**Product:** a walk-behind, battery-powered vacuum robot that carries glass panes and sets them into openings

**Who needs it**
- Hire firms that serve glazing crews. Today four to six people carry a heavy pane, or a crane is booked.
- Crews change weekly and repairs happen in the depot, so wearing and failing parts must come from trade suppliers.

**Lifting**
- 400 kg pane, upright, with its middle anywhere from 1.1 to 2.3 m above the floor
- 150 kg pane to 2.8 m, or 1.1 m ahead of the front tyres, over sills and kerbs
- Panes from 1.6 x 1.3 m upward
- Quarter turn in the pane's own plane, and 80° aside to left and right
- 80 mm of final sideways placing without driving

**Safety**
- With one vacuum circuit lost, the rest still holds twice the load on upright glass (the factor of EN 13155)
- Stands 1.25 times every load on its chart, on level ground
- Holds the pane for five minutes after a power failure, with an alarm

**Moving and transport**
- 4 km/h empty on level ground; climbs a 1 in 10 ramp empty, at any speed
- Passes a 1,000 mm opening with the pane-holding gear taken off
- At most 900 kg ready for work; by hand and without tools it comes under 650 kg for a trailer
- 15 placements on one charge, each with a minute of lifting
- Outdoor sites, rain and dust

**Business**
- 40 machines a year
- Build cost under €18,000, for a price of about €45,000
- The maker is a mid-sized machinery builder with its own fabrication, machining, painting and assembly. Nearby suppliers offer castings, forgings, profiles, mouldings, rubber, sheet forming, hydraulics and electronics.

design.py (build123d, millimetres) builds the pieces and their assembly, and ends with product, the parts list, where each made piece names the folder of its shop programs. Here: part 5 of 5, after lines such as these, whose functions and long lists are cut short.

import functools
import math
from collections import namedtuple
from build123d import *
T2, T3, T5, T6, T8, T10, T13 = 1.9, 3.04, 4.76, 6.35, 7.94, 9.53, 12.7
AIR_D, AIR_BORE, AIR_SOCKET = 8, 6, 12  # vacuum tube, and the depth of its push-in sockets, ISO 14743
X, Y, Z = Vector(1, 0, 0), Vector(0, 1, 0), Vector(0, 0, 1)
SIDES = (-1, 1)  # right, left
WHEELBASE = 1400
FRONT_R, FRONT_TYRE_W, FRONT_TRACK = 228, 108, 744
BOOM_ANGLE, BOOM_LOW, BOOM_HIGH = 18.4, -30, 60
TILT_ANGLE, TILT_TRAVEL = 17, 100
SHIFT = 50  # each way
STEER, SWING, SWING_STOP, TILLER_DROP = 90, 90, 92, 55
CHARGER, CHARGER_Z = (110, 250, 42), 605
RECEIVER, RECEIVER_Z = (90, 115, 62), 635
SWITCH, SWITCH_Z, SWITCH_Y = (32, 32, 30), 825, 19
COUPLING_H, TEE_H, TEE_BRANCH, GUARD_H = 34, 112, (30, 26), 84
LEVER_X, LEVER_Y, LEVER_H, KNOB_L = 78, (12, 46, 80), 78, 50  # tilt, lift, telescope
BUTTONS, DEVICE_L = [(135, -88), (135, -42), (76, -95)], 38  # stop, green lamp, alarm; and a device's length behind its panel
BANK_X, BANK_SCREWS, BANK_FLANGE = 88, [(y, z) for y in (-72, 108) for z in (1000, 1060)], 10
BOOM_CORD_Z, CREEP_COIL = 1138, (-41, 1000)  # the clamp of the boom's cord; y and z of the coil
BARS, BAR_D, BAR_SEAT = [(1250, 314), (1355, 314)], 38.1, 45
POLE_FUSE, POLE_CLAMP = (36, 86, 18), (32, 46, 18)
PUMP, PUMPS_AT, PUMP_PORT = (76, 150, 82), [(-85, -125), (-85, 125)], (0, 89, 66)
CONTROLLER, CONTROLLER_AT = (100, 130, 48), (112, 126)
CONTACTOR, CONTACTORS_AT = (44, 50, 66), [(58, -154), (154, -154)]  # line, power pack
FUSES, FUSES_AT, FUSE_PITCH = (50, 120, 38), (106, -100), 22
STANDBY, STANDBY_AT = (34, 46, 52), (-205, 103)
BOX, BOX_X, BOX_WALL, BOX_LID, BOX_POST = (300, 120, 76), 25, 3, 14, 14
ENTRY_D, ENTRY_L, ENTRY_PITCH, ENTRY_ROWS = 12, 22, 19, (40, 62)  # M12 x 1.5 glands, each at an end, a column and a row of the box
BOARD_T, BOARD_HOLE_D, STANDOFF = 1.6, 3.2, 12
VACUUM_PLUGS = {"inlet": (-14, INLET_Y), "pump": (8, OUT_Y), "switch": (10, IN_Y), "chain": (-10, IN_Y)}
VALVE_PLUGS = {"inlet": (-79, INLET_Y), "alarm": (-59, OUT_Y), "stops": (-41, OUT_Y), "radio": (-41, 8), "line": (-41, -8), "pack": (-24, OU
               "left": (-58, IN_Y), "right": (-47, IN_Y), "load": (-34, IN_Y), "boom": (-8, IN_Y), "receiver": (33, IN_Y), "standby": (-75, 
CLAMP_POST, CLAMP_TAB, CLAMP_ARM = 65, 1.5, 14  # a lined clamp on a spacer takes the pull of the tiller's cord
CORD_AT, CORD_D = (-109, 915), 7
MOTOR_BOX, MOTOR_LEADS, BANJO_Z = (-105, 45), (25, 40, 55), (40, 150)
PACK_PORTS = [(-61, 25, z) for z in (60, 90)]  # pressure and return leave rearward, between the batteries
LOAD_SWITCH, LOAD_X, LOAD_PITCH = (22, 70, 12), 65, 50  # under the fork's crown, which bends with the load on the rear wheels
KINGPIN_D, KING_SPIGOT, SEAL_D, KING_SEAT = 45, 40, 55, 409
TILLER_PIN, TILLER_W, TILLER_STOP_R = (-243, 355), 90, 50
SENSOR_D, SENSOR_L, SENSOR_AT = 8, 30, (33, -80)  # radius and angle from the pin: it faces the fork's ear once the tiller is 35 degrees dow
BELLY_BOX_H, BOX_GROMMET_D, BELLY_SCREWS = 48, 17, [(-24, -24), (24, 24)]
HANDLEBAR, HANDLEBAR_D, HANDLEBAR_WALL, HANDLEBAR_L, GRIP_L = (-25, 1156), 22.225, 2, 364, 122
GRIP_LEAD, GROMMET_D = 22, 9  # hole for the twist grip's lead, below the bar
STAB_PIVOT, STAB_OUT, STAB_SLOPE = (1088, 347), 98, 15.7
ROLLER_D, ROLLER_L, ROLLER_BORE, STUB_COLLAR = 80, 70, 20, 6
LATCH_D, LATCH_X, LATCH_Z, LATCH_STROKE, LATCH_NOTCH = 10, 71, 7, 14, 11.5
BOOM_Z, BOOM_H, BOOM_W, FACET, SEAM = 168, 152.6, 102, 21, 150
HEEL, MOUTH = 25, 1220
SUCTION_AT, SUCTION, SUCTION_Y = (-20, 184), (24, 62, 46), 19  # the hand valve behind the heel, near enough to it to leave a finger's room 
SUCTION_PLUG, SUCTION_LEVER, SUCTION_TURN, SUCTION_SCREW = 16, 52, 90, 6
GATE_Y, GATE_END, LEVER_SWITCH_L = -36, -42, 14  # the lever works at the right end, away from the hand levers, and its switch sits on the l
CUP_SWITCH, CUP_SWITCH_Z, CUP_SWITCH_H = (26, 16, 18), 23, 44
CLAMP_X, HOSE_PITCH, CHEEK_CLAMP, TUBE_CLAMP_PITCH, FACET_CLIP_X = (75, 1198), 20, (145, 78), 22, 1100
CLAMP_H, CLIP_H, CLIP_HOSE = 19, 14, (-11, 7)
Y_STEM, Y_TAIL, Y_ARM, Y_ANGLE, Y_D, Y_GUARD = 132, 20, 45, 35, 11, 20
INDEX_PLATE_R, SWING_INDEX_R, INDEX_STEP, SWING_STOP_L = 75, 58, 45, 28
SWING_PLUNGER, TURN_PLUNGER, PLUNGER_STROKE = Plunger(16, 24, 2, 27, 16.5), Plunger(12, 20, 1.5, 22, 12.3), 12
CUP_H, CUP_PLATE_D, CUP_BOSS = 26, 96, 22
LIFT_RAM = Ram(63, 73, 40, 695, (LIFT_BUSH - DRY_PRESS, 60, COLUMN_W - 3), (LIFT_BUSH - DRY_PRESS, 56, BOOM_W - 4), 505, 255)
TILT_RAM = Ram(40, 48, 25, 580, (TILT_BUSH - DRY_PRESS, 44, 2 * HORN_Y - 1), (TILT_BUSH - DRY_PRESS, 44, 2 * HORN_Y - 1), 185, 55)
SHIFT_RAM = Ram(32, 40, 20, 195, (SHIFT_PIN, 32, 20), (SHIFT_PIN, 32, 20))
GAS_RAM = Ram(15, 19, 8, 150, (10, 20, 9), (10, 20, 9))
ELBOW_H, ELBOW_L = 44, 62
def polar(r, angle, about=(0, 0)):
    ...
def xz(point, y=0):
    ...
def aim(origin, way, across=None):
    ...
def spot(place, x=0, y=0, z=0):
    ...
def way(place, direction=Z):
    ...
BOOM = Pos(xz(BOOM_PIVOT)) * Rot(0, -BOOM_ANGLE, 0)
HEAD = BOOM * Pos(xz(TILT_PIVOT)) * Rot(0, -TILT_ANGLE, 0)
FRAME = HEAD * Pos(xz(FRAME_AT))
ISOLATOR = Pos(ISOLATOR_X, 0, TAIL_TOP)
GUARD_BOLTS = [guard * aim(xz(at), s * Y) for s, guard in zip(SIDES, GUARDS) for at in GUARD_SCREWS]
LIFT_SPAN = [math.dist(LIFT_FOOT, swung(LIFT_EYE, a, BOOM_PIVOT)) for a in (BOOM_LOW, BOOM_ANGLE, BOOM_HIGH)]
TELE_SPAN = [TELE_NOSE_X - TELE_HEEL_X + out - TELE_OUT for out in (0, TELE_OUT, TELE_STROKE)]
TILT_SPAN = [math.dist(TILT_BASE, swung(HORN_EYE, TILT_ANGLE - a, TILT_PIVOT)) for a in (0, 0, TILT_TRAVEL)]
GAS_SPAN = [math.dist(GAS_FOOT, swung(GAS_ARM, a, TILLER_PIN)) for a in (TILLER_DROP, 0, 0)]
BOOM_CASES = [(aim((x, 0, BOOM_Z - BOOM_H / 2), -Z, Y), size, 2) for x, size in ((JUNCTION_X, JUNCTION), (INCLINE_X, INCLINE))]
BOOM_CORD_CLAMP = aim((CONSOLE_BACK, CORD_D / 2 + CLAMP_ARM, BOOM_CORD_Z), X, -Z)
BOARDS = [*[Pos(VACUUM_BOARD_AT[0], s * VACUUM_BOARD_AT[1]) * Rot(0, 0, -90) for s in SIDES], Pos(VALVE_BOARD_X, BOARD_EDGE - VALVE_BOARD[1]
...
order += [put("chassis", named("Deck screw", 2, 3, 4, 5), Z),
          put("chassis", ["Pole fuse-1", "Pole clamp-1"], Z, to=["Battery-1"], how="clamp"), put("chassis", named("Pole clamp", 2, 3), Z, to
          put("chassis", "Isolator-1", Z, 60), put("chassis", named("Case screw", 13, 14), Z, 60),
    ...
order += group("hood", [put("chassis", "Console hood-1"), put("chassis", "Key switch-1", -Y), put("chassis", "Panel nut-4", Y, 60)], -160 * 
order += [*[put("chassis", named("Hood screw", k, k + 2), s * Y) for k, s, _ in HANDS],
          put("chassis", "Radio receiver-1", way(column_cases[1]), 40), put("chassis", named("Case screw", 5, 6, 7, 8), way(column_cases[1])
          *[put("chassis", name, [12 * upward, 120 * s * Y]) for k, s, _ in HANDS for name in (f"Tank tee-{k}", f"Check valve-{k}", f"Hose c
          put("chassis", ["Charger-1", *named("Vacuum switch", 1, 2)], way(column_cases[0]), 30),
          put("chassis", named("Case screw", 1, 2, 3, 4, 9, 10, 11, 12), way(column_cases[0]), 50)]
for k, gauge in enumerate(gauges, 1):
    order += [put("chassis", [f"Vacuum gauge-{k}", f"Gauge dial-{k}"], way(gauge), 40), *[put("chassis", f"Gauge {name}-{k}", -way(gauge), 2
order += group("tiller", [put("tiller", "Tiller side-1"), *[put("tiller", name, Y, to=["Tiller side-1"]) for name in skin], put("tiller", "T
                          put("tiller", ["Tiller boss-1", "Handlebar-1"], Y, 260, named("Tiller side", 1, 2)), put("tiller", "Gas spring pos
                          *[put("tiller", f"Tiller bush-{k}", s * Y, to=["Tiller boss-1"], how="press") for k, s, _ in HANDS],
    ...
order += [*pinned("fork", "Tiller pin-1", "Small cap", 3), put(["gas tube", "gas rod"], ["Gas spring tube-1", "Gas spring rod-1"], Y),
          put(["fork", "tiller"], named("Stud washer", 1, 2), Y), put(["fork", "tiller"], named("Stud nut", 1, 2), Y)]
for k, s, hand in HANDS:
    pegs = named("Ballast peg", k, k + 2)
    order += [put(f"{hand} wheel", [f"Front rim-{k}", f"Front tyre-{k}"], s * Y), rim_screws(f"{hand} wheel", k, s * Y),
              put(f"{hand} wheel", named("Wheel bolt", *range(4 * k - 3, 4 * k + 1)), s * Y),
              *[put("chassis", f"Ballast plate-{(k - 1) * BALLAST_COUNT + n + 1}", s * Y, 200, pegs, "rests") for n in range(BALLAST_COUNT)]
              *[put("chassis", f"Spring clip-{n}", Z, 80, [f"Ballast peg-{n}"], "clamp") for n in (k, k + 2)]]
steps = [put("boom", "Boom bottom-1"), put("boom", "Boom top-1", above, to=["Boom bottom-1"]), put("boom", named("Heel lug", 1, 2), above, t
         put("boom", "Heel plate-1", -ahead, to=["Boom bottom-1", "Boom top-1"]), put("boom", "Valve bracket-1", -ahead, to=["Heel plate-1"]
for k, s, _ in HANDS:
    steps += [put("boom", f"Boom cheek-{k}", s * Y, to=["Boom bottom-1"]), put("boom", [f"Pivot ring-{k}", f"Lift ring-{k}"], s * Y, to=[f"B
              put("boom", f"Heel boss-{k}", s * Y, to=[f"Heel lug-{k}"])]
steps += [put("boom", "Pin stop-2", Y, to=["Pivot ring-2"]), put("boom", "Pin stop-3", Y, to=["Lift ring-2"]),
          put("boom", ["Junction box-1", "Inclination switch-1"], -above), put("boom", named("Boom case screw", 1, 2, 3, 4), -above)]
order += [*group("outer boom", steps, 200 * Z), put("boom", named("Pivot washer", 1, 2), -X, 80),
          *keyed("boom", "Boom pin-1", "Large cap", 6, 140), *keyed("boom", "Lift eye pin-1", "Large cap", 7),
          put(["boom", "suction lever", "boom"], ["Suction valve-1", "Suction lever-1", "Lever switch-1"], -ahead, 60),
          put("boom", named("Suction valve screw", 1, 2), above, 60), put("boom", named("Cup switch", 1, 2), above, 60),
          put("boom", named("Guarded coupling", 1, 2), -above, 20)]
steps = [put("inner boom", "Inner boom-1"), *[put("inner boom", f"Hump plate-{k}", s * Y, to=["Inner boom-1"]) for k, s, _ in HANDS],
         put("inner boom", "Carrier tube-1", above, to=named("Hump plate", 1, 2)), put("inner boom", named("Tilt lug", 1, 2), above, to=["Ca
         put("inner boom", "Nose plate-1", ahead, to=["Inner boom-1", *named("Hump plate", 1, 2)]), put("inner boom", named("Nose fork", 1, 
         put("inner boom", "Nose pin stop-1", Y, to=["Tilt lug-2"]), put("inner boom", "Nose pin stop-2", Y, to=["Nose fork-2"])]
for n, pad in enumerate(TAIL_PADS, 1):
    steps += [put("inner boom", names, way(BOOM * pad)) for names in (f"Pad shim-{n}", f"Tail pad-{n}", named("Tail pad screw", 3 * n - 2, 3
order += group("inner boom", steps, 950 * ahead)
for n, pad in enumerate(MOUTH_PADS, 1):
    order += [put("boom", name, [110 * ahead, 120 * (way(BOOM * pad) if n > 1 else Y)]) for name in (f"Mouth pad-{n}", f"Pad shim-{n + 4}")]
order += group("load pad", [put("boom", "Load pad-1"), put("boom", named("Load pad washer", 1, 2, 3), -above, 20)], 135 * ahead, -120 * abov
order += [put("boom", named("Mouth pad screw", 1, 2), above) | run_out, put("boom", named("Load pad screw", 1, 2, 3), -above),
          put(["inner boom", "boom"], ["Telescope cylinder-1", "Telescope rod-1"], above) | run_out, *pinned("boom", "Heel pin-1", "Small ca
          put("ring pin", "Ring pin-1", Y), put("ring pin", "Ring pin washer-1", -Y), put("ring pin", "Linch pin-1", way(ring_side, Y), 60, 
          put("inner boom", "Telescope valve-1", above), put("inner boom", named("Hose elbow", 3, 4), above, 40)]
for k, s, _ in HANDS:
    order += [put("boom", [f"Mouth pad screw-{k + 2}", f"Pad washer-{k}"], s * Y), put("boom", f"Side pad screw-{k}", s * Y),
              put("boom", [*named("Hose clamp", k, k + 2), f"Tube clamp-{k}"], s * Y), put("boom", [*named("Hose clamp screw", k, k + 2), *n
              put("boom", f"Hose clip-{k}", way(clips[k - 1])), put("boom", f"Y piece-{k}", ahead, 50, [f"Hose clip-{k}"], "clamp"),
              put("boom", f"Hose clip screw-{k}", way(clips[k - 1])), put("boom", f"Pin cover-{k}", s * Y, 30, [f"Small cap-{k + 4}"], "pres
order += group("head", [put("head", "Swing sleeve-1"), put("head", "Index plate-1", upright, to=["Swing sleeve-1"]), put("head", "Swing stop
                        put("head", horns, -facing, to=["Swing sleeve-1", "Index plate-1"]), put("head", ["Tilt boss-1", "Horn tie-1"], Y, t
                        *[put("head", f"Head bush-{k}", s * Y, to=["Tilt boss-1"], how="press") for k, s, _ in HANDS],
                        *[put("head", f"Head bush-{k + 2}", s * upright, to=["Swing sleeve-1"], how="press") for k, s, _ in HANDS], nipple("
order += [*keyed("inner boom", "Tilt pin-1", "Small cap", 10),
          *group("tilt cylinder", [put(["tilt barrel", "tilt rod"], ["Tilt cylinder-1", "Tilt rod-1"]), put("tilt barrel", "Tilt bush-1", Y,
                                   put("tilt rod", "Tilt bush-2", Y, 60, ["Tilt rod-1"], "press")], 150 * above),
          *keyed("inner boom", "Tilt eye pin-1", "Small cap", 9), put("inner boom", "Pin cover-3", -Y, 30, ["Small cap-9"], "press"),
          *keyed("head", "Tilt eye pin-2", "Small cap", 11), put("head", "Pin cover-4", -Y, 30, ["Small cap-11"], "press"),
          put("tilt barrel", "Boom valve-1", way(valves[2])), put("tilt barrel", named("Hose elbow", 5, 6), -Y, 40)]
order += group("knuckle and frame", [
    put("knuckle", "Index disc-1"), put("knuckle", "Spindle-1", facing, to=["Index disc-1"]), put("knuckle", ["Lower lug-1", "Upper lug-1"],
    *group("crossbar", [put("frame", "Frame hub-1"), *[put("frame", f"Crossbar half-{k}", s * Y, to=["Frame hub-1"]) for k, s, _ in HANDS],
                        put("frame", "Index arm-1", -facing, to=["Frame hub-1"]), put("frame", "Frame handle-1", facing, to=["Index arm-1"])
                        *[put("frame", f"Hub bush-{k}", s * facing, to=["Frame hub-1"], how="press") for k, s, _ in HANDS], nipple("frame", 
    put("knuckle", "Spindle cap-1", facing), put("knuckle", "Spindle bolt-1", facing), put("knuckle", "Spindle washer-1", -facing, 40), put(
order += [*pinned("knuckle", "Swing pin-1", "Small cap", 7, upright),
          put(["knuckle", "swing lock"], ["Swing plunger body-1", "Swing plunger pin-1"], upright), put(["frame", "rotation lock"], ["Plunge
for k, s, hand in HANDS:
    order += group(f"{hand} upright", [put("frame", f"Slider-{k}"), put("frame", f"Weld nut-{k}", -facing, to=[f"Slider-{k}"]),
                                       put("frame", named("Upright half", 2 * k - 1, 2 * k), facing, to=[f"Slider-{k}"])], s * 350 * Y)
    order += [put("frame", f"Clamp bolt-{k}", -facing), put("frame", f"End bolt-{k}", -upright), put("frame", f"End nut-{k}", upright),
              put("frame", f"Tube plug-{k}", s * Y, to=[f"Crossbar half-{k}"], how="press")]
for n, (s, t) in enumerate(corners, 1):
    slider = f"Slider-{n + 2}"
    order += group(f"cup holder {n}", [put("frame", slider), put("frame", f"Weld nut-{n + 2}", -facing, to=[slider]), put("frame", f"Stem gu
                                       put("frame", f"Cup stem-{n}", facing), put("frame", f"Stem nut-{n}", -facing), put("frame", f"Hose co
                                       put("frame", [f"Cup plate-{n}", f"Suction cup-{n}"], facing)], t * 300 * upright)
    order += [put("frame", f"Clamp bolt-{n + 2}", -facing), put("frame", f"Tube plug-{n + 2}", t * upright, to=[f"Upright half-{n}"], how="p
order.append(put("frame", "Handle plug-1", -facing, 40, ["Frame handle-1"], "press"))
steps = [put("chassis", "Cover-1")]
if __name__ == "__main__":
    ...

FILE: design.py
    for k, s, hand in HANDS:
        out, three = way(GUARD_BOLTS[3 * k - 1]), range(3 * k - 2, 3 * k + 1)
        steps += group(f"{hand} mudguard", [put("chassis", f"{hand.title()} mudguard-1"), put("chassis", f"Mudguard flange-{k}", -out, to=[f"{hand.title()} mudguard-1"])], 100 * out)
        steps += [put("chassis", named("Mudguard screw", *three), out), put("chassis", named("Mudguard washer", *three), -out, 40), put("chassis", named("Mudguard nut", *three), -out, 40),
                  put("chassis", named("Rivet nut", k, k + 2), -s * Y, 40, ["Cover-1"], "crimp")]
    order += [*group("cover", steps, 60 * Z, 100 * X + 260 * Z, 1000 * X), *[put("chassis", named("Cover screw", k, k + 2), s * Y, 25) for k, s, _ in HANDS],
              put("frame", "Panel-1", facing)]  # vacuum alone holds the panel

    # ---- Joints
    def joint(name, kind, on, moves, at, axis, span=None, **more):
        return {"name": name, "type": kind, "on": on, "moves": moves, "at": list(at), "axis": list(axis), **({"range": span} if span else {}), **more}

    def stroke(span):
        return [span[0] - span[1], span[2] - span[1]]

    # The telescope and shift cylinders are pinned at both ends but never swing, so they belong to the links that they join
    # Let go, the tiller stays where it is: its weight asks -250 to 380 N of the gas spring, which holds from -300 to 500 N. A hand moves it with 50 N.
    joints = [
        joint("side shift", "slide", "chassis", "carriage", xz(BARS[1]), Y, [-SHIFT, SHIFT]),
        joint("steering", "hinge", "chassis", "fork", (0, 0, KING_SEAT), Z, [-STEER, STEER], after={"tiller": TILLER_DROP}, holds_by="hand"),  # full lock needs the tiller down
        joint("tiller", "hinge", "fork", "tiller", xz(TILLER_PIN), -Y, [0, TILLER_DROP], holds_by=["Gas spring tube-1", "Gas spring rod-1"]),
        joint("gas spring eye", "hinge", "fork", "gas tube", spot(gas_base), -Y, [0, 52]),
        joint("gas spring", "slide", "gas tube", "gas rod", spot(gas_base, z=GAS_RAM.barrel), way(gas_base), stroke(GAS_SPAN)),
        joint("lift", "hinge", "chassis", "boom", spot(BOOM), -Y, [BOOM_LOW - BOOM_ANGLE, BOOM_HIGH - BOOM_ANGLE]),
        joint("lift cylinder foot", "hinge", "chassis", "lift barrel", spot(lift_base), -Y, [-2, 7]),
        joint("lift cylinder", "slide", "lift barrel", "lift rod", spot(lift_base, z=LIFT_RAM.barrel), way(lift_base), stroke(LIFT_SPAN)),
        joint("telescope", "slide", "boom", "inner boom", spot(BOOM, MOUTH, 0, BOOM_Z), ahead, stroke(TELE_SPAN)),
        joint("ring pin", "hinge", "inner boom", "ring pin", spot(tele_base), Y, holds_by="hand"),
        joint("tilt", "hinge", "inner boom", "head", spot(HEAD), -Y, [-TILT_TRAVEL, 0]),
        joint("tilt cylinder foot", "hinge", "inner boom", "tilt barrel", spot(tilt_base), -Y, [-4.2, 5]),
        joint("tilt cylinder", "slide", "tilt barrel", "tilt rod", spot(tilt_base, z=TILT_RAM.barrel), way(tilt_base), stroke(TILT_SPAN)),
        joint("swing", "hinge", "head", "knuckle", spot(swing), upright, [-SWING_STOP, SWING_STOP], after={"swing lock": PLUNGER_STROKE}, holds_by=["Swing plunger pin-1", "Index plate-1"]),
        joint("swing lock", "slide", "knuckle", "swing lock", spot(plungers[0]), upright, [0, PLUNGER_STROKE], holds_by=["Swing plunger body-1", "Swing plunger pin-1"]),
        # No stop ends the frame's turn, but its coiled hoses allow half a turn each way
        joint("rotation", "hinge", "knuckle", "frame", spot(FRAME), facing, after={"rotation lock": PLUNGER_STROKE}, holds_by=["Plunger pin-1", "Index disc-1"]),
        joint("rotation lock", "slide", "frame", "rotation lock", spot(plungers[1]), facing, [0, PLUNGER_STROKE], holds_by=["Plunger body-1", "Plunger pin-1"]),
        joint("suction", "hinge", "boom", "suction lever", spot(suction), -Y, [0, SUCTION_TURN], holds_by=["Suction valve-1", "Suction lever-1"]),
    ]
    stops = [
        *[{"joint": "side shift", "at": s * SHIFT, "between": ["Shift rod-1", "Shift cylinder-1"]} for s in SIDES],
        {"joint": "steering", "at": STEER, "between": ["Right ear-1", "Stop pin-1"]}, {"joint": "steering", "at": -STEER, "between": ["Left ear-1", "Stop pin-2"]},
        *[{"joint": "tiller", "at": at, "between": ["Tiller side-1", "Tiller stop-1"]} for at in (0, TILLER_DROP)],
        *[{"joint": "telescope", "at": at, "between": ["Telescope cylinder-1", "Telescope rod-1"]} for at in stroke(TELE_SPAN)],
        *[{"joint": "swing", "at": s * SWING_STOP, "between": ["Upper lug-1", "Swing stop-1"]} for s in SIDES],
        *[{"joint": lock, "at": at, "between": [f"{name} pin-1", f"{name} body-1"]} for name, lock in (("Swing plunger", "swing lock"), ("Plunger", "rotation lock")) for at in (0, PLUNGER_STROKE)],
        *[{"joint": "suction", "at": at, "between": ["Suction lever-1", "Suction valve-1"]} for at in (0, SUCTION_TURN)],
    ]
    for (k, s, hand), front, rear, stab, roller, latch in zip(HANDS, front_wheels, rear_wheels, stabs, rollers, latches):
        arm, bolt = f"{hand} stabiliser", f"{hand} latch"
        joints += [
            joint(f"{hand} wheel", "hinge", "carriage", f"{hand} wheel", spot(front), Y),
            joint(f"{hand} rear wheel", "hinge", "fork", f"{hand} rear wheel", spot(rear), Y),
            joint(arm, "hinge", "chassis", arm, spot(stab), s * Z, [0, 180 - STAB_OUT], after={bolt: LATCH_STROKE}, holds_by=[f"Latch bolt-{k}", f"Stabiliser plate-{2 * k}"]),
            joint(f"{hand} roller", "hinge", arm, f"{hand} roller", spot(roller, z=ROLLER_L / 2), way(roller)),
            joint(bolt, "slide", arm, bolt, spot(latch, z=LATCH_Z), way(latch, X), [0, LATCH_STROKE], holds_by=[f"Latch body-{k}", f"Latch bolt-{k}"]),
        ]
        stops += [{"joint": arm, "at": at, "between": [f"Stabiliser hub-{k}", f"Stop pin-{2 * k + n}"]} for n, at in ((1, 0), (2, 180 - STAB_OUT))]
        stops += [{"joint": bolt, "at": at, "between": [f"Latch bolt-{k}", f"Latch body-{k}"]} for at in (0, LATCH_STROKE)]

    # ---- Hoses and cables
    # Supply: two 12 V 120 Ah batteries in series, 175 A fuse on the plus pole, 25 mm2 to the isolator and on to the fuse block's live feed; no current returns through the chassis.
    # Charger: 10 A through its own 15 A fuse on the plus pole, so it charges with the isolator open. It is class II and needs no earth.
    # Power rail: from the live feed through the line contactor to the fuse block's switched feed, which carries the next two rails.
    # Traction rail: 24 V, 80 A fuse, 120 A controller with its own main relay, two 16 mm2 leads to the 800 W motor.
    #   The controller drives the brake and reads the Hall encoder through one six-core lead, and the twist grip and the tiller switch through the tiller's cord.
    #   It drives only while the grip is held turned and the tiller is over 35 degrees down, which is 10 past any place where the tiller can lie on the ballast.
    #   A four-core lead from the valve board works its inhibit and speed inputs: 4 km/h with the cups released, 0.8 km/h with a pane, 0.4 km/h with the boom over 30 degrees,
    #   and a ramp to rest on overload or lost vacuum.
    # Pump rail: 24 V, 125 A fuse, pump contactor, two 16 mm2 leads to the 2 kW power pack (100 A, short duty); the valve board switches its contactor.
    # Control rail: 24 V, 10 A fuse, valve board (5.7 A). It drives eight 0.9 A coils through one multicore, the creep valve's coil (full speed only while it is on) and the alarm.
    #   Stop loop: board, both stop buttons in series, key switch (off, hand, radio), and on radio the receiver's stop relay. All coils and both contactors hang on its end:
    #   any stop, or a lost radio link, drops both contactors, centres the valves and applies the brake.
    #   The hand levers are switches. They work the same coils as the radio, from the same links of the safety chain, at creep speed; no spool moves by hand.
    #   Safety chain, on its own 1 A fuse, closed while all is well: overload switch; suction lever latched at grip, both cup switches, and each tank's -0.67 bar contact
    #   and its board's supply relay, which together light the green lamp, or else the lever latched at release; last the battery meter's contact.
    #   Once it opens anywhere, red lamp and buzzer are on, and lift up and telescope out are dead; on overload tilt is dead too, and so is lift down above level.
    #   Below level lowering shortens the reach, so there the inclination switch keeps lift down live. Telescope in always works.
    #   Over 30 degrees only the radio raises the boom, so the heel doesn't come down on the hand that works it.
    #   A 15-core lead serves levers, meter and green lamp; the boom's 12-core cord serves the cup switches, the lever switch and the inclination switch.
    # Alarm rail: the control rail, or through a diode the 12 V standby battery. If the supply fails and the lever isn't at release, lamp and buzzer run on for 12 hours.
    # Two vacuum rails: each 24 V, 10 A fuse, its own board, pump (2.5 A) and switch; live through a stop and with the key off.
    #   The hand valve grips and releases both circuits together and stays as set; released, it shuts the tanks, so the pumps rest.
    RED_HOSE, BLUE_HOSE, YELLOW_HOSE, RUBBER = "#d81c22 plastic", "#1668e0 plastic", "#b89a2c rubber", "black rubber"
    cables = []

    def cable(d, finish, *items):
        """Points and places along its way, each on the body last named; a place's z points out of a terminal, or along the cable."""
        body, stations = "chassis", []
        for item in items:
            if isinstance(item, str):
                body = item
            else:
                stations.append([body, spot(item), way(item)] if isinstance(item, Location) else [body, Vector(item)])
        for before, here, after in zip(stations, stations[1:], stations[2:]):
            if len(here) == 2:
                back, on = here[1] - before[1], after[1] - here[1]
                here.append((back / back.length**2 + on / on.length**2).normalized())
        stations[-1][2] *= -1
        cables.append({"d": d, "finish": finish, "through": stations})

    def coil(start, middle, end, turns, r, hand):
        """A coiled hose along a parabola; its turns are shared among the links that it spans."""
        a, m, b, items = Vector(start), Vector(middle), Vector(end), []
        for n in range(4 * turns + 1):
            t = n / (4 * turns)
            slope = a * (4 * t - 3) + m * (4 - 8 * t) + b * (4 * t - 1)
            turn = aim(a * (1 - t) * (1 - 2 * t) + m * 4 * t * (1 - t) + b * t * (2 * t - 1), slope, slope.cross(Y)) * Rot(0, 0, hand * 90 * n)
            items += [("boom", "inner boom", "head", "frame")[min(n // turns, 3)], Plane(spot(turn, r), z_dir=way(turn, Y) * hand * math.tau * r + slope / turns).location]
        return items

    def plug(board, name):
        return box * BOARDS[board] * Pos(*(VALVE_PLUGS if board == 2 else VACUUM_PLUGS)[name], BOX_WALL + STANDOFF + BOARD_T)

    def boxed(board, name, *entry):
        """From a plug on a board, over the others and out through a gland."""
        start, gland = plug(board, name), box * BOX_HOLES[entry]
        run = spot(gland, z=-8) - spot(start)
        level = Vector(run.X, run.Y)
        turn = [Plane(spot(start) + (level.normalized() + Z) * run.Z, z_dir=level).location] if level.length > 2 * run.Z else []
        return [start, *turn, gland * Pos(0, 0, -8), gland * Pos(0, 0, ENTRY_L)]

    def fuse(n, y):
        return tray_cases[5] * Pos(y, (2 - n) * FUSE_PITCH, FUSES[2])

    def fuse_end(end, y):
        return tray_cases[5] * aim((y, -end * FUSES[1] / 2, 19), -end * Y)

    def pushed(coupling, high=COUPLING_H):
        return coupling * Pos(0, 0, high - AIR_SOCKET)

    def beside_stud(centre, r, *direction):
        return Plane(centre + Vector(*direction).normalized() * r, z_dir=direction).location

    def pole(n, x, y, direction):
        return poles[n] * aim((x, y, POLE_CLAMP[2] / 2), direction)

    def contact(n, end, *direction):
        return beside_stud(spot(tray_cases[3 + n], 0, -13 * end, CONTACTOR[2] + 5), 5, *direction)

    def terminal(n, *direction):
        return beside_stud(spot(tray_cases[2], -30, 45 - 30 * n, CONTROLLER[2] + 5), 6, *direction)

    def work_port(section, n):
        y = LEVER_Y[0] + (section - 1) * (LEVER_Y[1] - LEVER_Y[0])
        return aim((BANK_X - 8 + 28 * n, y + 11 * (section < 0), BANK_SCREWS[0][1] - 50), -Z)

    def ferrule(n):
        return elbows[n] * aim((ELBOW_L, 0, ELBOW_H), X)

    def loom(s, lane, over=False):
        """Past the lift cylinder, up in front of a tank, outside the swing of the lift valve, and over the tank toward the console."""
        y, layer = 50 + 7 * (lane % 3), 7 * (lane // 3)
        points = [(435, y + 4, 490 + layer), (362 + layer, y + 12, 565), (341 + layer, y + 34, 700), (331 + layer, y + 26, 815), (295, y + 10, 846 + layer), (225, y, 842 + layer)]
        return [aim((520, s * y, 472 + layer), -X), *[(x, s * y, z) for x, y, z in points[:6 if over else 4]]]

    def jumper(d, a, b):
        """A short loop between two terminals that face the same way."""
        cable(d, RUBBER, a, (spot(a) + spot(b, z=(spot(b) - spot(a)).length)) / 2, b)

    def boom_entry(n, end, y, z=20):
        return boom_cases[n] * aim((y, end * BOOM_CASES[n][1][1] / 2, z), end * Y)

    def on_boom(*points):
        return [spot(BOOM, *point) for point in points]

    # Oil
    # The tilt hoses hang free for 610 from the boom's front clamp to their ends; the slack for drawing the telescope in bows out beside the boom.
    for n, t in enumerate(SIDES):
        cable(14, RUBBER, pack * aim(PACK_PORTS[n], -X), (755, 25, 335 + 22 * n), (610, -8, 342 + 18 * n), (495, -62, 352 + 17 * n),
              (415 + 18 * n, -72, 430), (395 + 18 * n, -72, 525), (387 + 18 * n, -83, 605), aim((380 + 16 * n, 15 * n - 98, 742), Z), aim((275, 15 * n - 98, 848), -X), Plane((182 + 26 * n, 10 * n - 86, 848), z_dir=(-3, 1, 0)).location, work_port(-1, n))
        cable(8, RUBBER, work_port(0, n), (72 + 24 * n, -26, 780), (125 + 14 * n, -48, 625 + 12 * n), (240, -54 - 10 * n, 558), (335, -52 - 9 * n, 535), (392, -28 - 10 * n, 440), (480, -46, 395 - 10 * n), (620, -24 - 10 * n, 362),
              aim((880, -24 - 10 * n, 345), X), (985, 55 + 10 * n, 365), (1060, 62 + 10 * n, 416), (1165, 45 + 10 * n, 438), (1203 + 5 * n, 5 - 100 * n, 440), aim(spot(shift_base, 0, SHIFT_RAM.od / 2 + 8, BANJO_Z[1 - n]) + 8 * Z, Z))
        cable(10, (YELLOW_HOSE, RUBBER)[n], work_port(2, n), (55 + 22 * n, 20 + 8 * n, 770), (115, -50, 655 - 16 * n), (235, -82, 600 - 25 * n), (335 + 55 * n, -86 + 30 * n, 612 - 62 * n), "lift barrel", ferrule(n))
        for s, finish, section in ((-1, YELLOW_HOSE, 1), (1, RUBBER, 3)):
            y, z = s * (BOOM_W + CLAMP_H) / 2, BOOM_Z + t * HOSE_PITCH / 2
            rise = [(140 + 8 * n, 25 + 45 * s, 864 + 8 * n), aim((192, s * (58 + 12 * n), 910), Z), (190, s * (58 + 12 * n), 1060), (188, s * (56 + 12 * n), 1165)]
            heel = on_boom((-92 - 12 * n, s * (56 + 10 * n), 60), (-35 - 8 * n, y, z - 14))
            if s < 0:
                loop = [*on_boom((1395, -96, z - 12)), "inner boom", *on_boom((1422 - 7 * t, -140 - 4 * t, 220), (1360, -164 - 10 * t, 270 - 7 * t), (1270 - 10 * t, -142, 284 - 3 * t)), "tilt barrel", ferrule(4 + n)]
            else:
                loop = [*on_boom((1370, 68, z - 8)), "inner boom", *on_boom((1445 - 9 * t, 72, 228), (1370, 72, 296 - 7 * t), (1080, 92 - 6 * t, 318 - 7 * t), (905, 135 - 12 * t, 376)), ferrule(2 + n)]
            cable(10, finish, work_port(section, n), *rise, "boom", *heel, *[BOOM * aim((x, y, z), X) for x in (CLAMP_X[0] - 20, CLAMP_X[1] + 20)], *loop)

    # Vacuum: each circuit feeds the upper cup on its own side and the lower cup on the other
    # From tank to hand valve the tube hangs free between two kink guards, 455 long; they are 378 apart at most.
    for (k, s, _), finish in zip(HANDS, (RED_HOSE, BLUE_HOSE)):
        tee, check, to_switch = (row[k - 1] for row in ports)
        on_cheek = spot(tube_clamps[k - 1], z=CLIP_H / 2)
        cable(AIR_D, RUBBER, pushed(tray_cases[k - 1] * aim(PUMP_PORT, Y), 0), (405, s * 112, 480), (356, s * 108, 530), (343, s * 116, 680), (334, s * 119, 850), (296, s * 134, 912), pushed(check))
        cable(AIR_D, RUBBER, pushed(to_switch), (300, s * 105, 935), (362, s * 60, 978), pushed(column_cases[k + 1], SWITCH[2] + 8))
        cable(AIR_D, finish, pushed(tee * aim((0, 0, TEE_BRANCH[1]), -X), TEE_BRANCH[0]), (184, s * 134, 866), (205, s * 146, 935), (262, s * 138, 1090), pushed(gauge_tails[k - 1], COUPLING_H - 6))
        cable(AIR_D, finish, tee * Pos(0, 0, TEE_H), (205, s * 177, 1040), (204, s * 140, 1118), (202, s * 62, 1147), (189, s * 31, 1186), "boom", to_tanks[k - 1] * Pos(0, 0, GUARD_H))
        cable(AIR_D, finish, "boom", pushed(to_cups[k - 1], CUP_SWITCH_H), *on_boom((-22, s * 21, 263), (-50, s * 55, 294), (-66, s * 100, 254), (-26, s * 113, 165), (46, s * 92, 98)),
              aim(on_cheek - 20 * ahead, ahead), aim(on_cheek + 240 * ahead, ahead), pushed(wyes[k - 1] * aim((0, 0, 0), -X), Y_TAIL))
        upper, lower = (pushed(wyes[k - 1] * aim((Y_STEM, 0, 0), xz(polar(1, a))), Y_ARM) for a in (Y_ANGLE, -Y_ANGLE))
        cable(AIR_D, finish, "boom", upper, (1470, s * 112, 1772), *coil((1520, s * 150, 1805), (1745, s * 290, 2060), (1915, s * 420, 2300), 13, 24, -s), pushed(stem_tails[2 * k - 1]))
        cable(AIR_D, finish, "boom", lower, (1530, -s * 22, 1660 - 14 * s), *coil((1618, -s * 45, 1612 - 28 * s), (1970, -s * 245, 1672 - 10 * s), (2235, -s * 445, 1805), 24, 25, -s), pushed(stem_tails[4 - 2 * k]))
        cable(5, RUBBER, *boxed(k - 1, "inlet", 1, s, 0), (985 + 5 * k, -45, 456 + 4 * k), aim((950, -86 - 7 * k, 464 + 6 * k), -X), (900 - 20 * k, -86 - 7 * k, 476 + 3 * k), fuse(3 - k, 14 - 7 * k))
        cable(5, RUBBER, *boxed(k - 1, "pump", 1, 2 * s, 0), (973, s * 53, 446), aim((952, s * 68, 437), -X), aim((810, s * 68, 452), -X), tray_cases[k - 1] * aim((0, -73, 39), -Y))
        cable(5, RUBBER, *boxed(k - 1, "switch", -1, 2 * s, 0), *loom(s, 2), (322, s * 68, 935), aim(spot(column_cases[k + 1], z=SWITCH[2] / 2) + Y * s * SWITCH[0] / 2, s * Y))
        cable(3, RUBBER, plug(k - 1, "chain"), spot(plug(k - 1, "chain"), 0, -14, 34), plug(2, ("right", "left")[k - 1]))

    # Battery, pump motor and drive motor
    flank, fuse_tail = POLE_CLAMP[0] / 2, POLE_FUSE[1] - POLE_FUSE[0] / 2
    cable(10, RUBBER, pole(1, 0, flank, Y), pole(2, 0, -flank, -Y))
    cable(10, RED_HOSE, pole(0, fuse_tail, -6, X), (780, -198, 401), (590, -194, 409), (505, -172, 400), (420, -98, 392), (320, -72, 452), (245, -70, 440), (192, -38, 428), ISOLATOR * aim((0, -9, -45), -Z))
    cable(10, RED_HOSE, ISOLATOR * aim((0, 9, -45), -Z), (192, 38, 428), (255, 70, 425), (370, 74, 385), aim((545, 58, 426), X), (590, 0, 426), aim((640, -73, 426), X), aim((745, -76, 428), X), fuse_end(-1, 14))
    cable(10, RED_HOSE, fuse_end(-1, -14), (766, -134, 461), contact(0, -1, -1, 0, 0))
    cable(10, RED_HOSE, contact(0, 1, 2, 1, 0), fuse(3.5, -19) * Pos(0, 0, -10))
    cable(8, RED_HOSE, fuse(3, 8), contact(1, -1, 0, 4, 1))
    cable(8, RED_HOSE, contact(1, 1, 1, 0, 0), (1005, -105, 486), (1012, 60, 480), (1020, 160, 435), beside_stud(spot(pack, -16, 195, 147), 5, -1, 0, 0))
    cable(8, RUBBER, beside_stud(spot(pack, 16, 195, 147), 5, 0, -1, 0), (1075, 140, 412), (1005, 188, 396), pole(3, -flank, 0, -X))
    cable(8, RED_HOSE, fuse_end(1, 14), (968, -55, 428), (972, 50, 432), terminal(3, 1, 0, 0))
    cable(8, RUBBER, terminal(0, 0, 1, 0), (824, 178, 472), (838, 206, 425), pole(3, POLE_CLAMP[1] - flank, 0, X))
    cable(5, RUBBER, fuse_end(1, -14), (995, -85, 426), (998, -30, 397), (935, 90, 392), pole(3, 0, flank, Y))
    for n, (d, start) in enumerate(((8, terminal(1, 3, -3, 1)), (8, terminal(2, 3, -3, 1)), (6, tray_cases[2] * aim((-10, -CONTROLLER[1] / 2, 25), -Y)))):
        y = MOTOR_LEADS[n]
        cable(d, RUBBER, start, (975, 72 + 18 * n, start.position.Z), (1105, 90 + 11 * n, 468), (1160, 84 + 11 * n, 395), "carriage", aim((1215, y, 344), X), aim((1255, y, 344), X), Pos(WHEELBASE + MOTOR_BOX[0], y, FRONT_R + MOTOR_BOX[1]))
    charger = [aim(spot(column_cases[0], z=CHARGER[2] / 2) - upward * CHARGER[1] / 2 + 40 * s * Y, -upward) for s in SIDES]
    cable(4, RED_HOSE, charger[0], (368, -42, 540), (440, -100, 460), (520, -196, 412), (590, -208, 407), (780, -212, 399), pole(0, fuse_tail, 8, X))
    cable(4, RUBBER, charger[1], (368, 42, 540), (440, 100, 460), (520, 196, 412), (590, 212, 407), (780, 217, 399), pole(3, POLE_CLAMP[1] - flank, -9, X))

    # Controls
    stop, safe, lamp, lock, dial, *sticks = (place * aim((0, 0, -DEVICE_L), -Z) for place in (*buttons, key, meter, *levers))
    cable(6, RUBBER, *boxed(2, "inlet", 1, 0, 1), (998, -50, 482), aim((950, -107, 492), -X), (850, -107, 488), fuse(0, -7))
    for n, name in enumerate(("line", "pack")):
        cable(4, RUBBER, *boxed(2, name, 1, n - 2, 1), (970 + 10 * n, -52, 478), aim((952, -68 - 8 * n, 474), -X), tray_cases[3 + n] * aim((CONTACTOR[0] / 2, 0, 50), X))
    cable(6, RUBBER, *boxed(2, "stops", -1, -2, 1), *loom(-1, 5, True), (140, -70, 880), (114, -72, 980), (112, -66, 1055), lock)
    cable(4, RUBBER, lock * Pos(5, 0), (126, -58, 1093), (150, -54, 1092), (150, -78, 1098), stop * Pos(5, 0))
    cable(5, RUBBER, *boxed(2, "alarm", -1, -1, 1), *loom(-1, 4, True), (120, -72, 890), (84, -68, 1040), lamp)
    coils = aim((BANK_X + 58, LEVER_Y[1], BANK_SCREWS[0][1] - 75), -Z)
    cable(7, RUBBER, *boxed(2, "coils", -1, 0, 1), *loom(1, 3, True), (165, 50, 858), coils)
    jumper(4, plug(2, "fast"), plug(2, "coils") * Pos(8, 0))
    cable(4, RUBBER, coils * Pos(-7, 0), (114, 27, 894), (58, -34, 915), aim((BANK_X - 36, CREEP_COIL[0], CREEP_COIL[1] - 15), -Z))
    cable(7, RUBBER, *boxed(2, "hand", -1, 2, 1), *loom(1, 5, True), (150, 104, 870), (100, 114, 1000), (81, 106, 1073), sticks[2] * Pos(5, 0))
    row = [*sticks[::-1], dial, safe]
    for a, b, s in zip(row, row[1:], 2 * SIDES):
        jumper(5, a * Pos(4 * s, -5), b * Pos(4 * s, 5))
    cable(5, RUBBER, *boxed(2, "drive", 1, 1, 1), (988, 44, 488), (985, 135, 470), tray_cases[2] * aim((30, -CONTROLLER[1] / 2, 35), -Y))
    cable(4, RUBBER, *boxed(2, "standby", 1, 0, 0), (991, 30, 448), (956, 61, 456), (820, 66, 467), (660, 74, 441), (581, 85, 447), tray_cases[6] * aim((STANDBY[0] / 2, -16, 30), X))
    cable(6, RUBBER, tray_cases[2] * aim((-38, CONTROLLER[1] / 2, 30), Y), (740, 74, 472), (620, 72, 488), *loom(1, 1, True), (178, 0, 864), (156, -70, 900), (140, -80, 1040), stop * Pos(0, 5))
    for n, name in enumerate(("radio", "receiver")):
        cable(6, RUBBER, *boxed(2, name, -1, n, 0), aim((520, 50 + 7 * n, 462), -X), (435, 54 + 7 * n, 480), (335, 54 + 7 * n, 552), (225, 54 + 7 * n, 590),
              aim(spot(column_cases[1], z=RECEIVER[2] / 2) - upward * RECEIVER[1] / 2 + 20 * n * Y, -upward))

    # The boom's cord rises between console and column, and loops behind the pivot to the junction box
    held = BOOM_CORD_CLAMP * aim((0, -CORD_D / 2 - CLAMP_ARM, CLAMP_TAB + CORD_D / 2), -X)
    cable(CORD_D, RUBBER, *boxed(2, "boom", -1, 1, 1), *loom(1, 4, True), (190, 15, 891), aim((187, 0, 980), Z), held * Pos(0, 0, -40), held * Pos(0, 0, 8), (185, 0, 1185),
          "boom", (182, 0, 1261), boom_entry(0, -1, 0))
    cable(6, RUBBER, "boom", boom_entry(0, 1, 0), boom_entry(1, -1, 0))
    cable(4, RUBBER, "boom", suction * aim((0, (SUCTION[1] + LEVER_SWITCH_L) / 2, -SUCTION[0] / 2), -Z), *on_boom((5, 32, 95)), boom_entry(0, -1, 19))
    for s, top in zip(SIDES, to_cups):
        cable(3, RUBBER, "boom", top * aim((CUP_SWITCH[0] - 7, s * CUP_SWITCH[1] / 2, CUP_SWITCH_Z), s * Y), *on_boom((1, s * 46, 207), (9, s * 33, 100)), boom_entry(0, -1, s * 11, 12))

    # The tiller's cord hangs in a loop behind the console, and the overload switch's lead is tied to it
    def to_button(x, y):
        return [belly * aim((x, y, -T6 - 5), Z), belly * aim((x, y, BELLY_BOX_H - DEVICE_L), -Z)]

    def hanging(y):
        return [(5, y - 104, 815), (-30, y - 88, 660), (-72, y - 80, 558), "fork", (-160, y - 105, 505), (-150, y - 100, 432)]

    def up_the_tiller(y):
        return [(-250, y, 440), (-244, y, 530), (-190, y, 566), (-20, y, 690), (-55, y, 930), (-48, y, 1085)]

    cable(CORD_D, RUBBER, stop * Pos(-5, 0), (128, -92, 1060), post * aim((0, -CORD_D / 2 - CLAMP_ARM, CLAMP_POST + CLAMP_TAB + CORD_D / 2), X), (78, -100, 862), *hanging(0),
          (-135, -30, 414), "tiller", (-205, 0, 383), *up_the_tiller(0), *to_button(0, -2))
    cable(4, RUBBER, *boxed(2, "load", -1, -1, 0), *loom(-1, 0, True), (85, -86, 850), *hanging(6), (-128, -80, 358), (-60, -72, 344), (35, -66, 346),
          load_switch * aim((0, LOAD_SWITCH[1] / 2, LOAD_SWITCH[2] / 2), Y))
    cable(4, RUBBER, "tiller", aim(xz(HANDLEBAR, GRIP_L - HANDLEBAR_L / 2) - GRIP_LEAD * Z, Y), aim(xz(HANDLEBAR, -30) - GRIP_LEAD * Z, Y), *to_button(-2, 3.5))
    cable(3, RUBBER, "tiller", tiller_switch * Pos(0, 0, SENSOR_L), (-258, 8, 332), (-272, 8, 375), *up_the_tiller(6), *to_button(2, 3.5))

    product = {
        "name": "Vacuum glazing installation robot",
        "yearly": 40,

        "pieces": pieces,
        "bodies": bodies,
        "joins": joins,
        "joints": joints,
        "stops": stops,
        "loops": [
            {"between": ["lift rod", "boom"], "at": spot(lift_eye), "axis": Y},
            {"between": ["tilt rod", "head"], "at": spot(tilt_eye), "axis": Y},
            {"between": ["gas rod", "tiller"], "at": spot(gas_eye), "axis": Y},
        ],
        # Cylinders: rated at 160 bar and peak at the 180 bar relief, on their levers as drawn; all but the lift by their pull, which is the weaker way.
        # Each rating stands for its whole range, though the lift's lever falls from 270 to 150 and the tilt's from 217 to 160 at their far ends
        # Speeds are set on the valve bank's regulators: 3.5, 2.3, 1.4 and 0.5 l/min.
        # The cylinders have no brakes: counterbalance valves hold lift, telescope and tilt, and the closed spool holds the side shift
        # Both wheels share one motor and one brake through the differential
        "drives": [
            {"joint": "lift", "by": ["Lift cylinder-1", "Lift rod-1"], "rated": 13400, "peak": 15100, "speed": 4, "brake": True},
            {"joint": "telescope", "by": ["Telescope rod-1", "Telescope cylinder-1"], "rated": 12200, "peak": 13700, "speed": 30, "brake": True},
            {"joint": "tilt", "by": ["Tilt cylinder-1", "Tilt rod-1"], "rated": 2700, "peak": 3000, "speed": 5, "brake": True},
            {"joint": "side shift", "by": ["Shift cylinder-1", "Shift rod-1"], "rated": 7800, "peak": 8800, "speed": 10, "brake": True},
            *[{"joint": f"{hand} wheel", "by": ["Transaxle-1", f"Drive hub-{k}"], "rated": 70, "peak": 200, "speed": 280, "brake": True} for k, _, hand in HANDS],
        ],
        # Load chart, at any angle of the boom: 400 kg with the telescope up to 100 out, 300 kg up to 320, 240 kg up to 500, 190 kg run out; all on dry glass, and the load for rain comes from the wet test.
        # With those loads on level ground, a stop from the speeds that the controller allows lifts the rear wheels by 20 mm at most.
        # Either vacuum circuit alone holds twice the rated load on an upright pane at -0.6 bar; for leaning panes the cup switches open the safety chain at -0.67 bar already.
        "tools": [{"on": "Frame hub-1", "at": spot(FRAME, lips), "payload_kg": 400}],
        "rolls": {"along": X, "wheels": [[f"{hand}{axle} wheel", f"{tyre} tyre-{k}"] for axle, tyre in (("", "Front"), (" rear", "Rear")) for k, _, hand in HANDS]},
        "cables": cables,
        "order": order,
        "show": [
            {"move": {"tiller": 45}, "seconds": 0.5},
            {"move": {"roll": 400}, "seconds": 0.8},
            {"move": {"steering": 20, "lift": -20, "tilt": -15.4, "telescope": -200, "swing lock": PLUNGER_STROKE, "rotation lock": PLUNGER_STROKE}, "seconds": 1.3},
            {"move": {"rotation": INDEX_STEP, "swing": -INDEX_STEP}, "seconds": 1},
            {"move": {"rotation": 0, "swing": 0, "steering": 0, "side shift": 45}, "seconds": 1},
            {"move": {"lift": 28, "tilt": -63.4, "telescope": 300, "side shift": -45, "swing lock": 0, "rotation lock": 0}, "seconds": 1.5},
            {"move": {"lift": 0, "tilt": 0, "telescope": 0, "side shift": 0, "tiller": 0}, "seconds": 1.2},
        ],
        # Mass: an estimate, 750 kg with 22 ballast plates, plus the panel.
        "spec": {
            "grams": 768000, "volts": 24, "watts": 3000, "use": "outdoor",
            "loads": [{"on": "Frame hub-1", "newtons": 3924, "way": -Z, "at": spot(FRAME, lips)}],
            "flows": [*[{"of": "air", "bar": -0.75, "in": spot(guide, z=cup_seat + CUP_BOSS + 14), "out": spot(tail, z=COUPLING_H - 3), "bore": 5} for guide, tail in zip(guides, stem_tails)],
                      *[{"of": "air", "bar": -0.75, "in": spot(tee, z=TEE_H - 3), "out": spot(check, z=COUPLING_H - 3), "bore": 5} for tee, check in zip(*ports[:2])],
                      *[{"of": "air", "bar": -0.75, "in": spot(top, z=CUP_SWITCH_H - 3), "out": spot(foot, z=GUARD_H - 3), "open": {"suction": 0}, "shut": {"suction": SUCTION_TURN}, "bore": 5}
                        for top, foot in zip(to_cups, to_tanks)]],
        },
    }
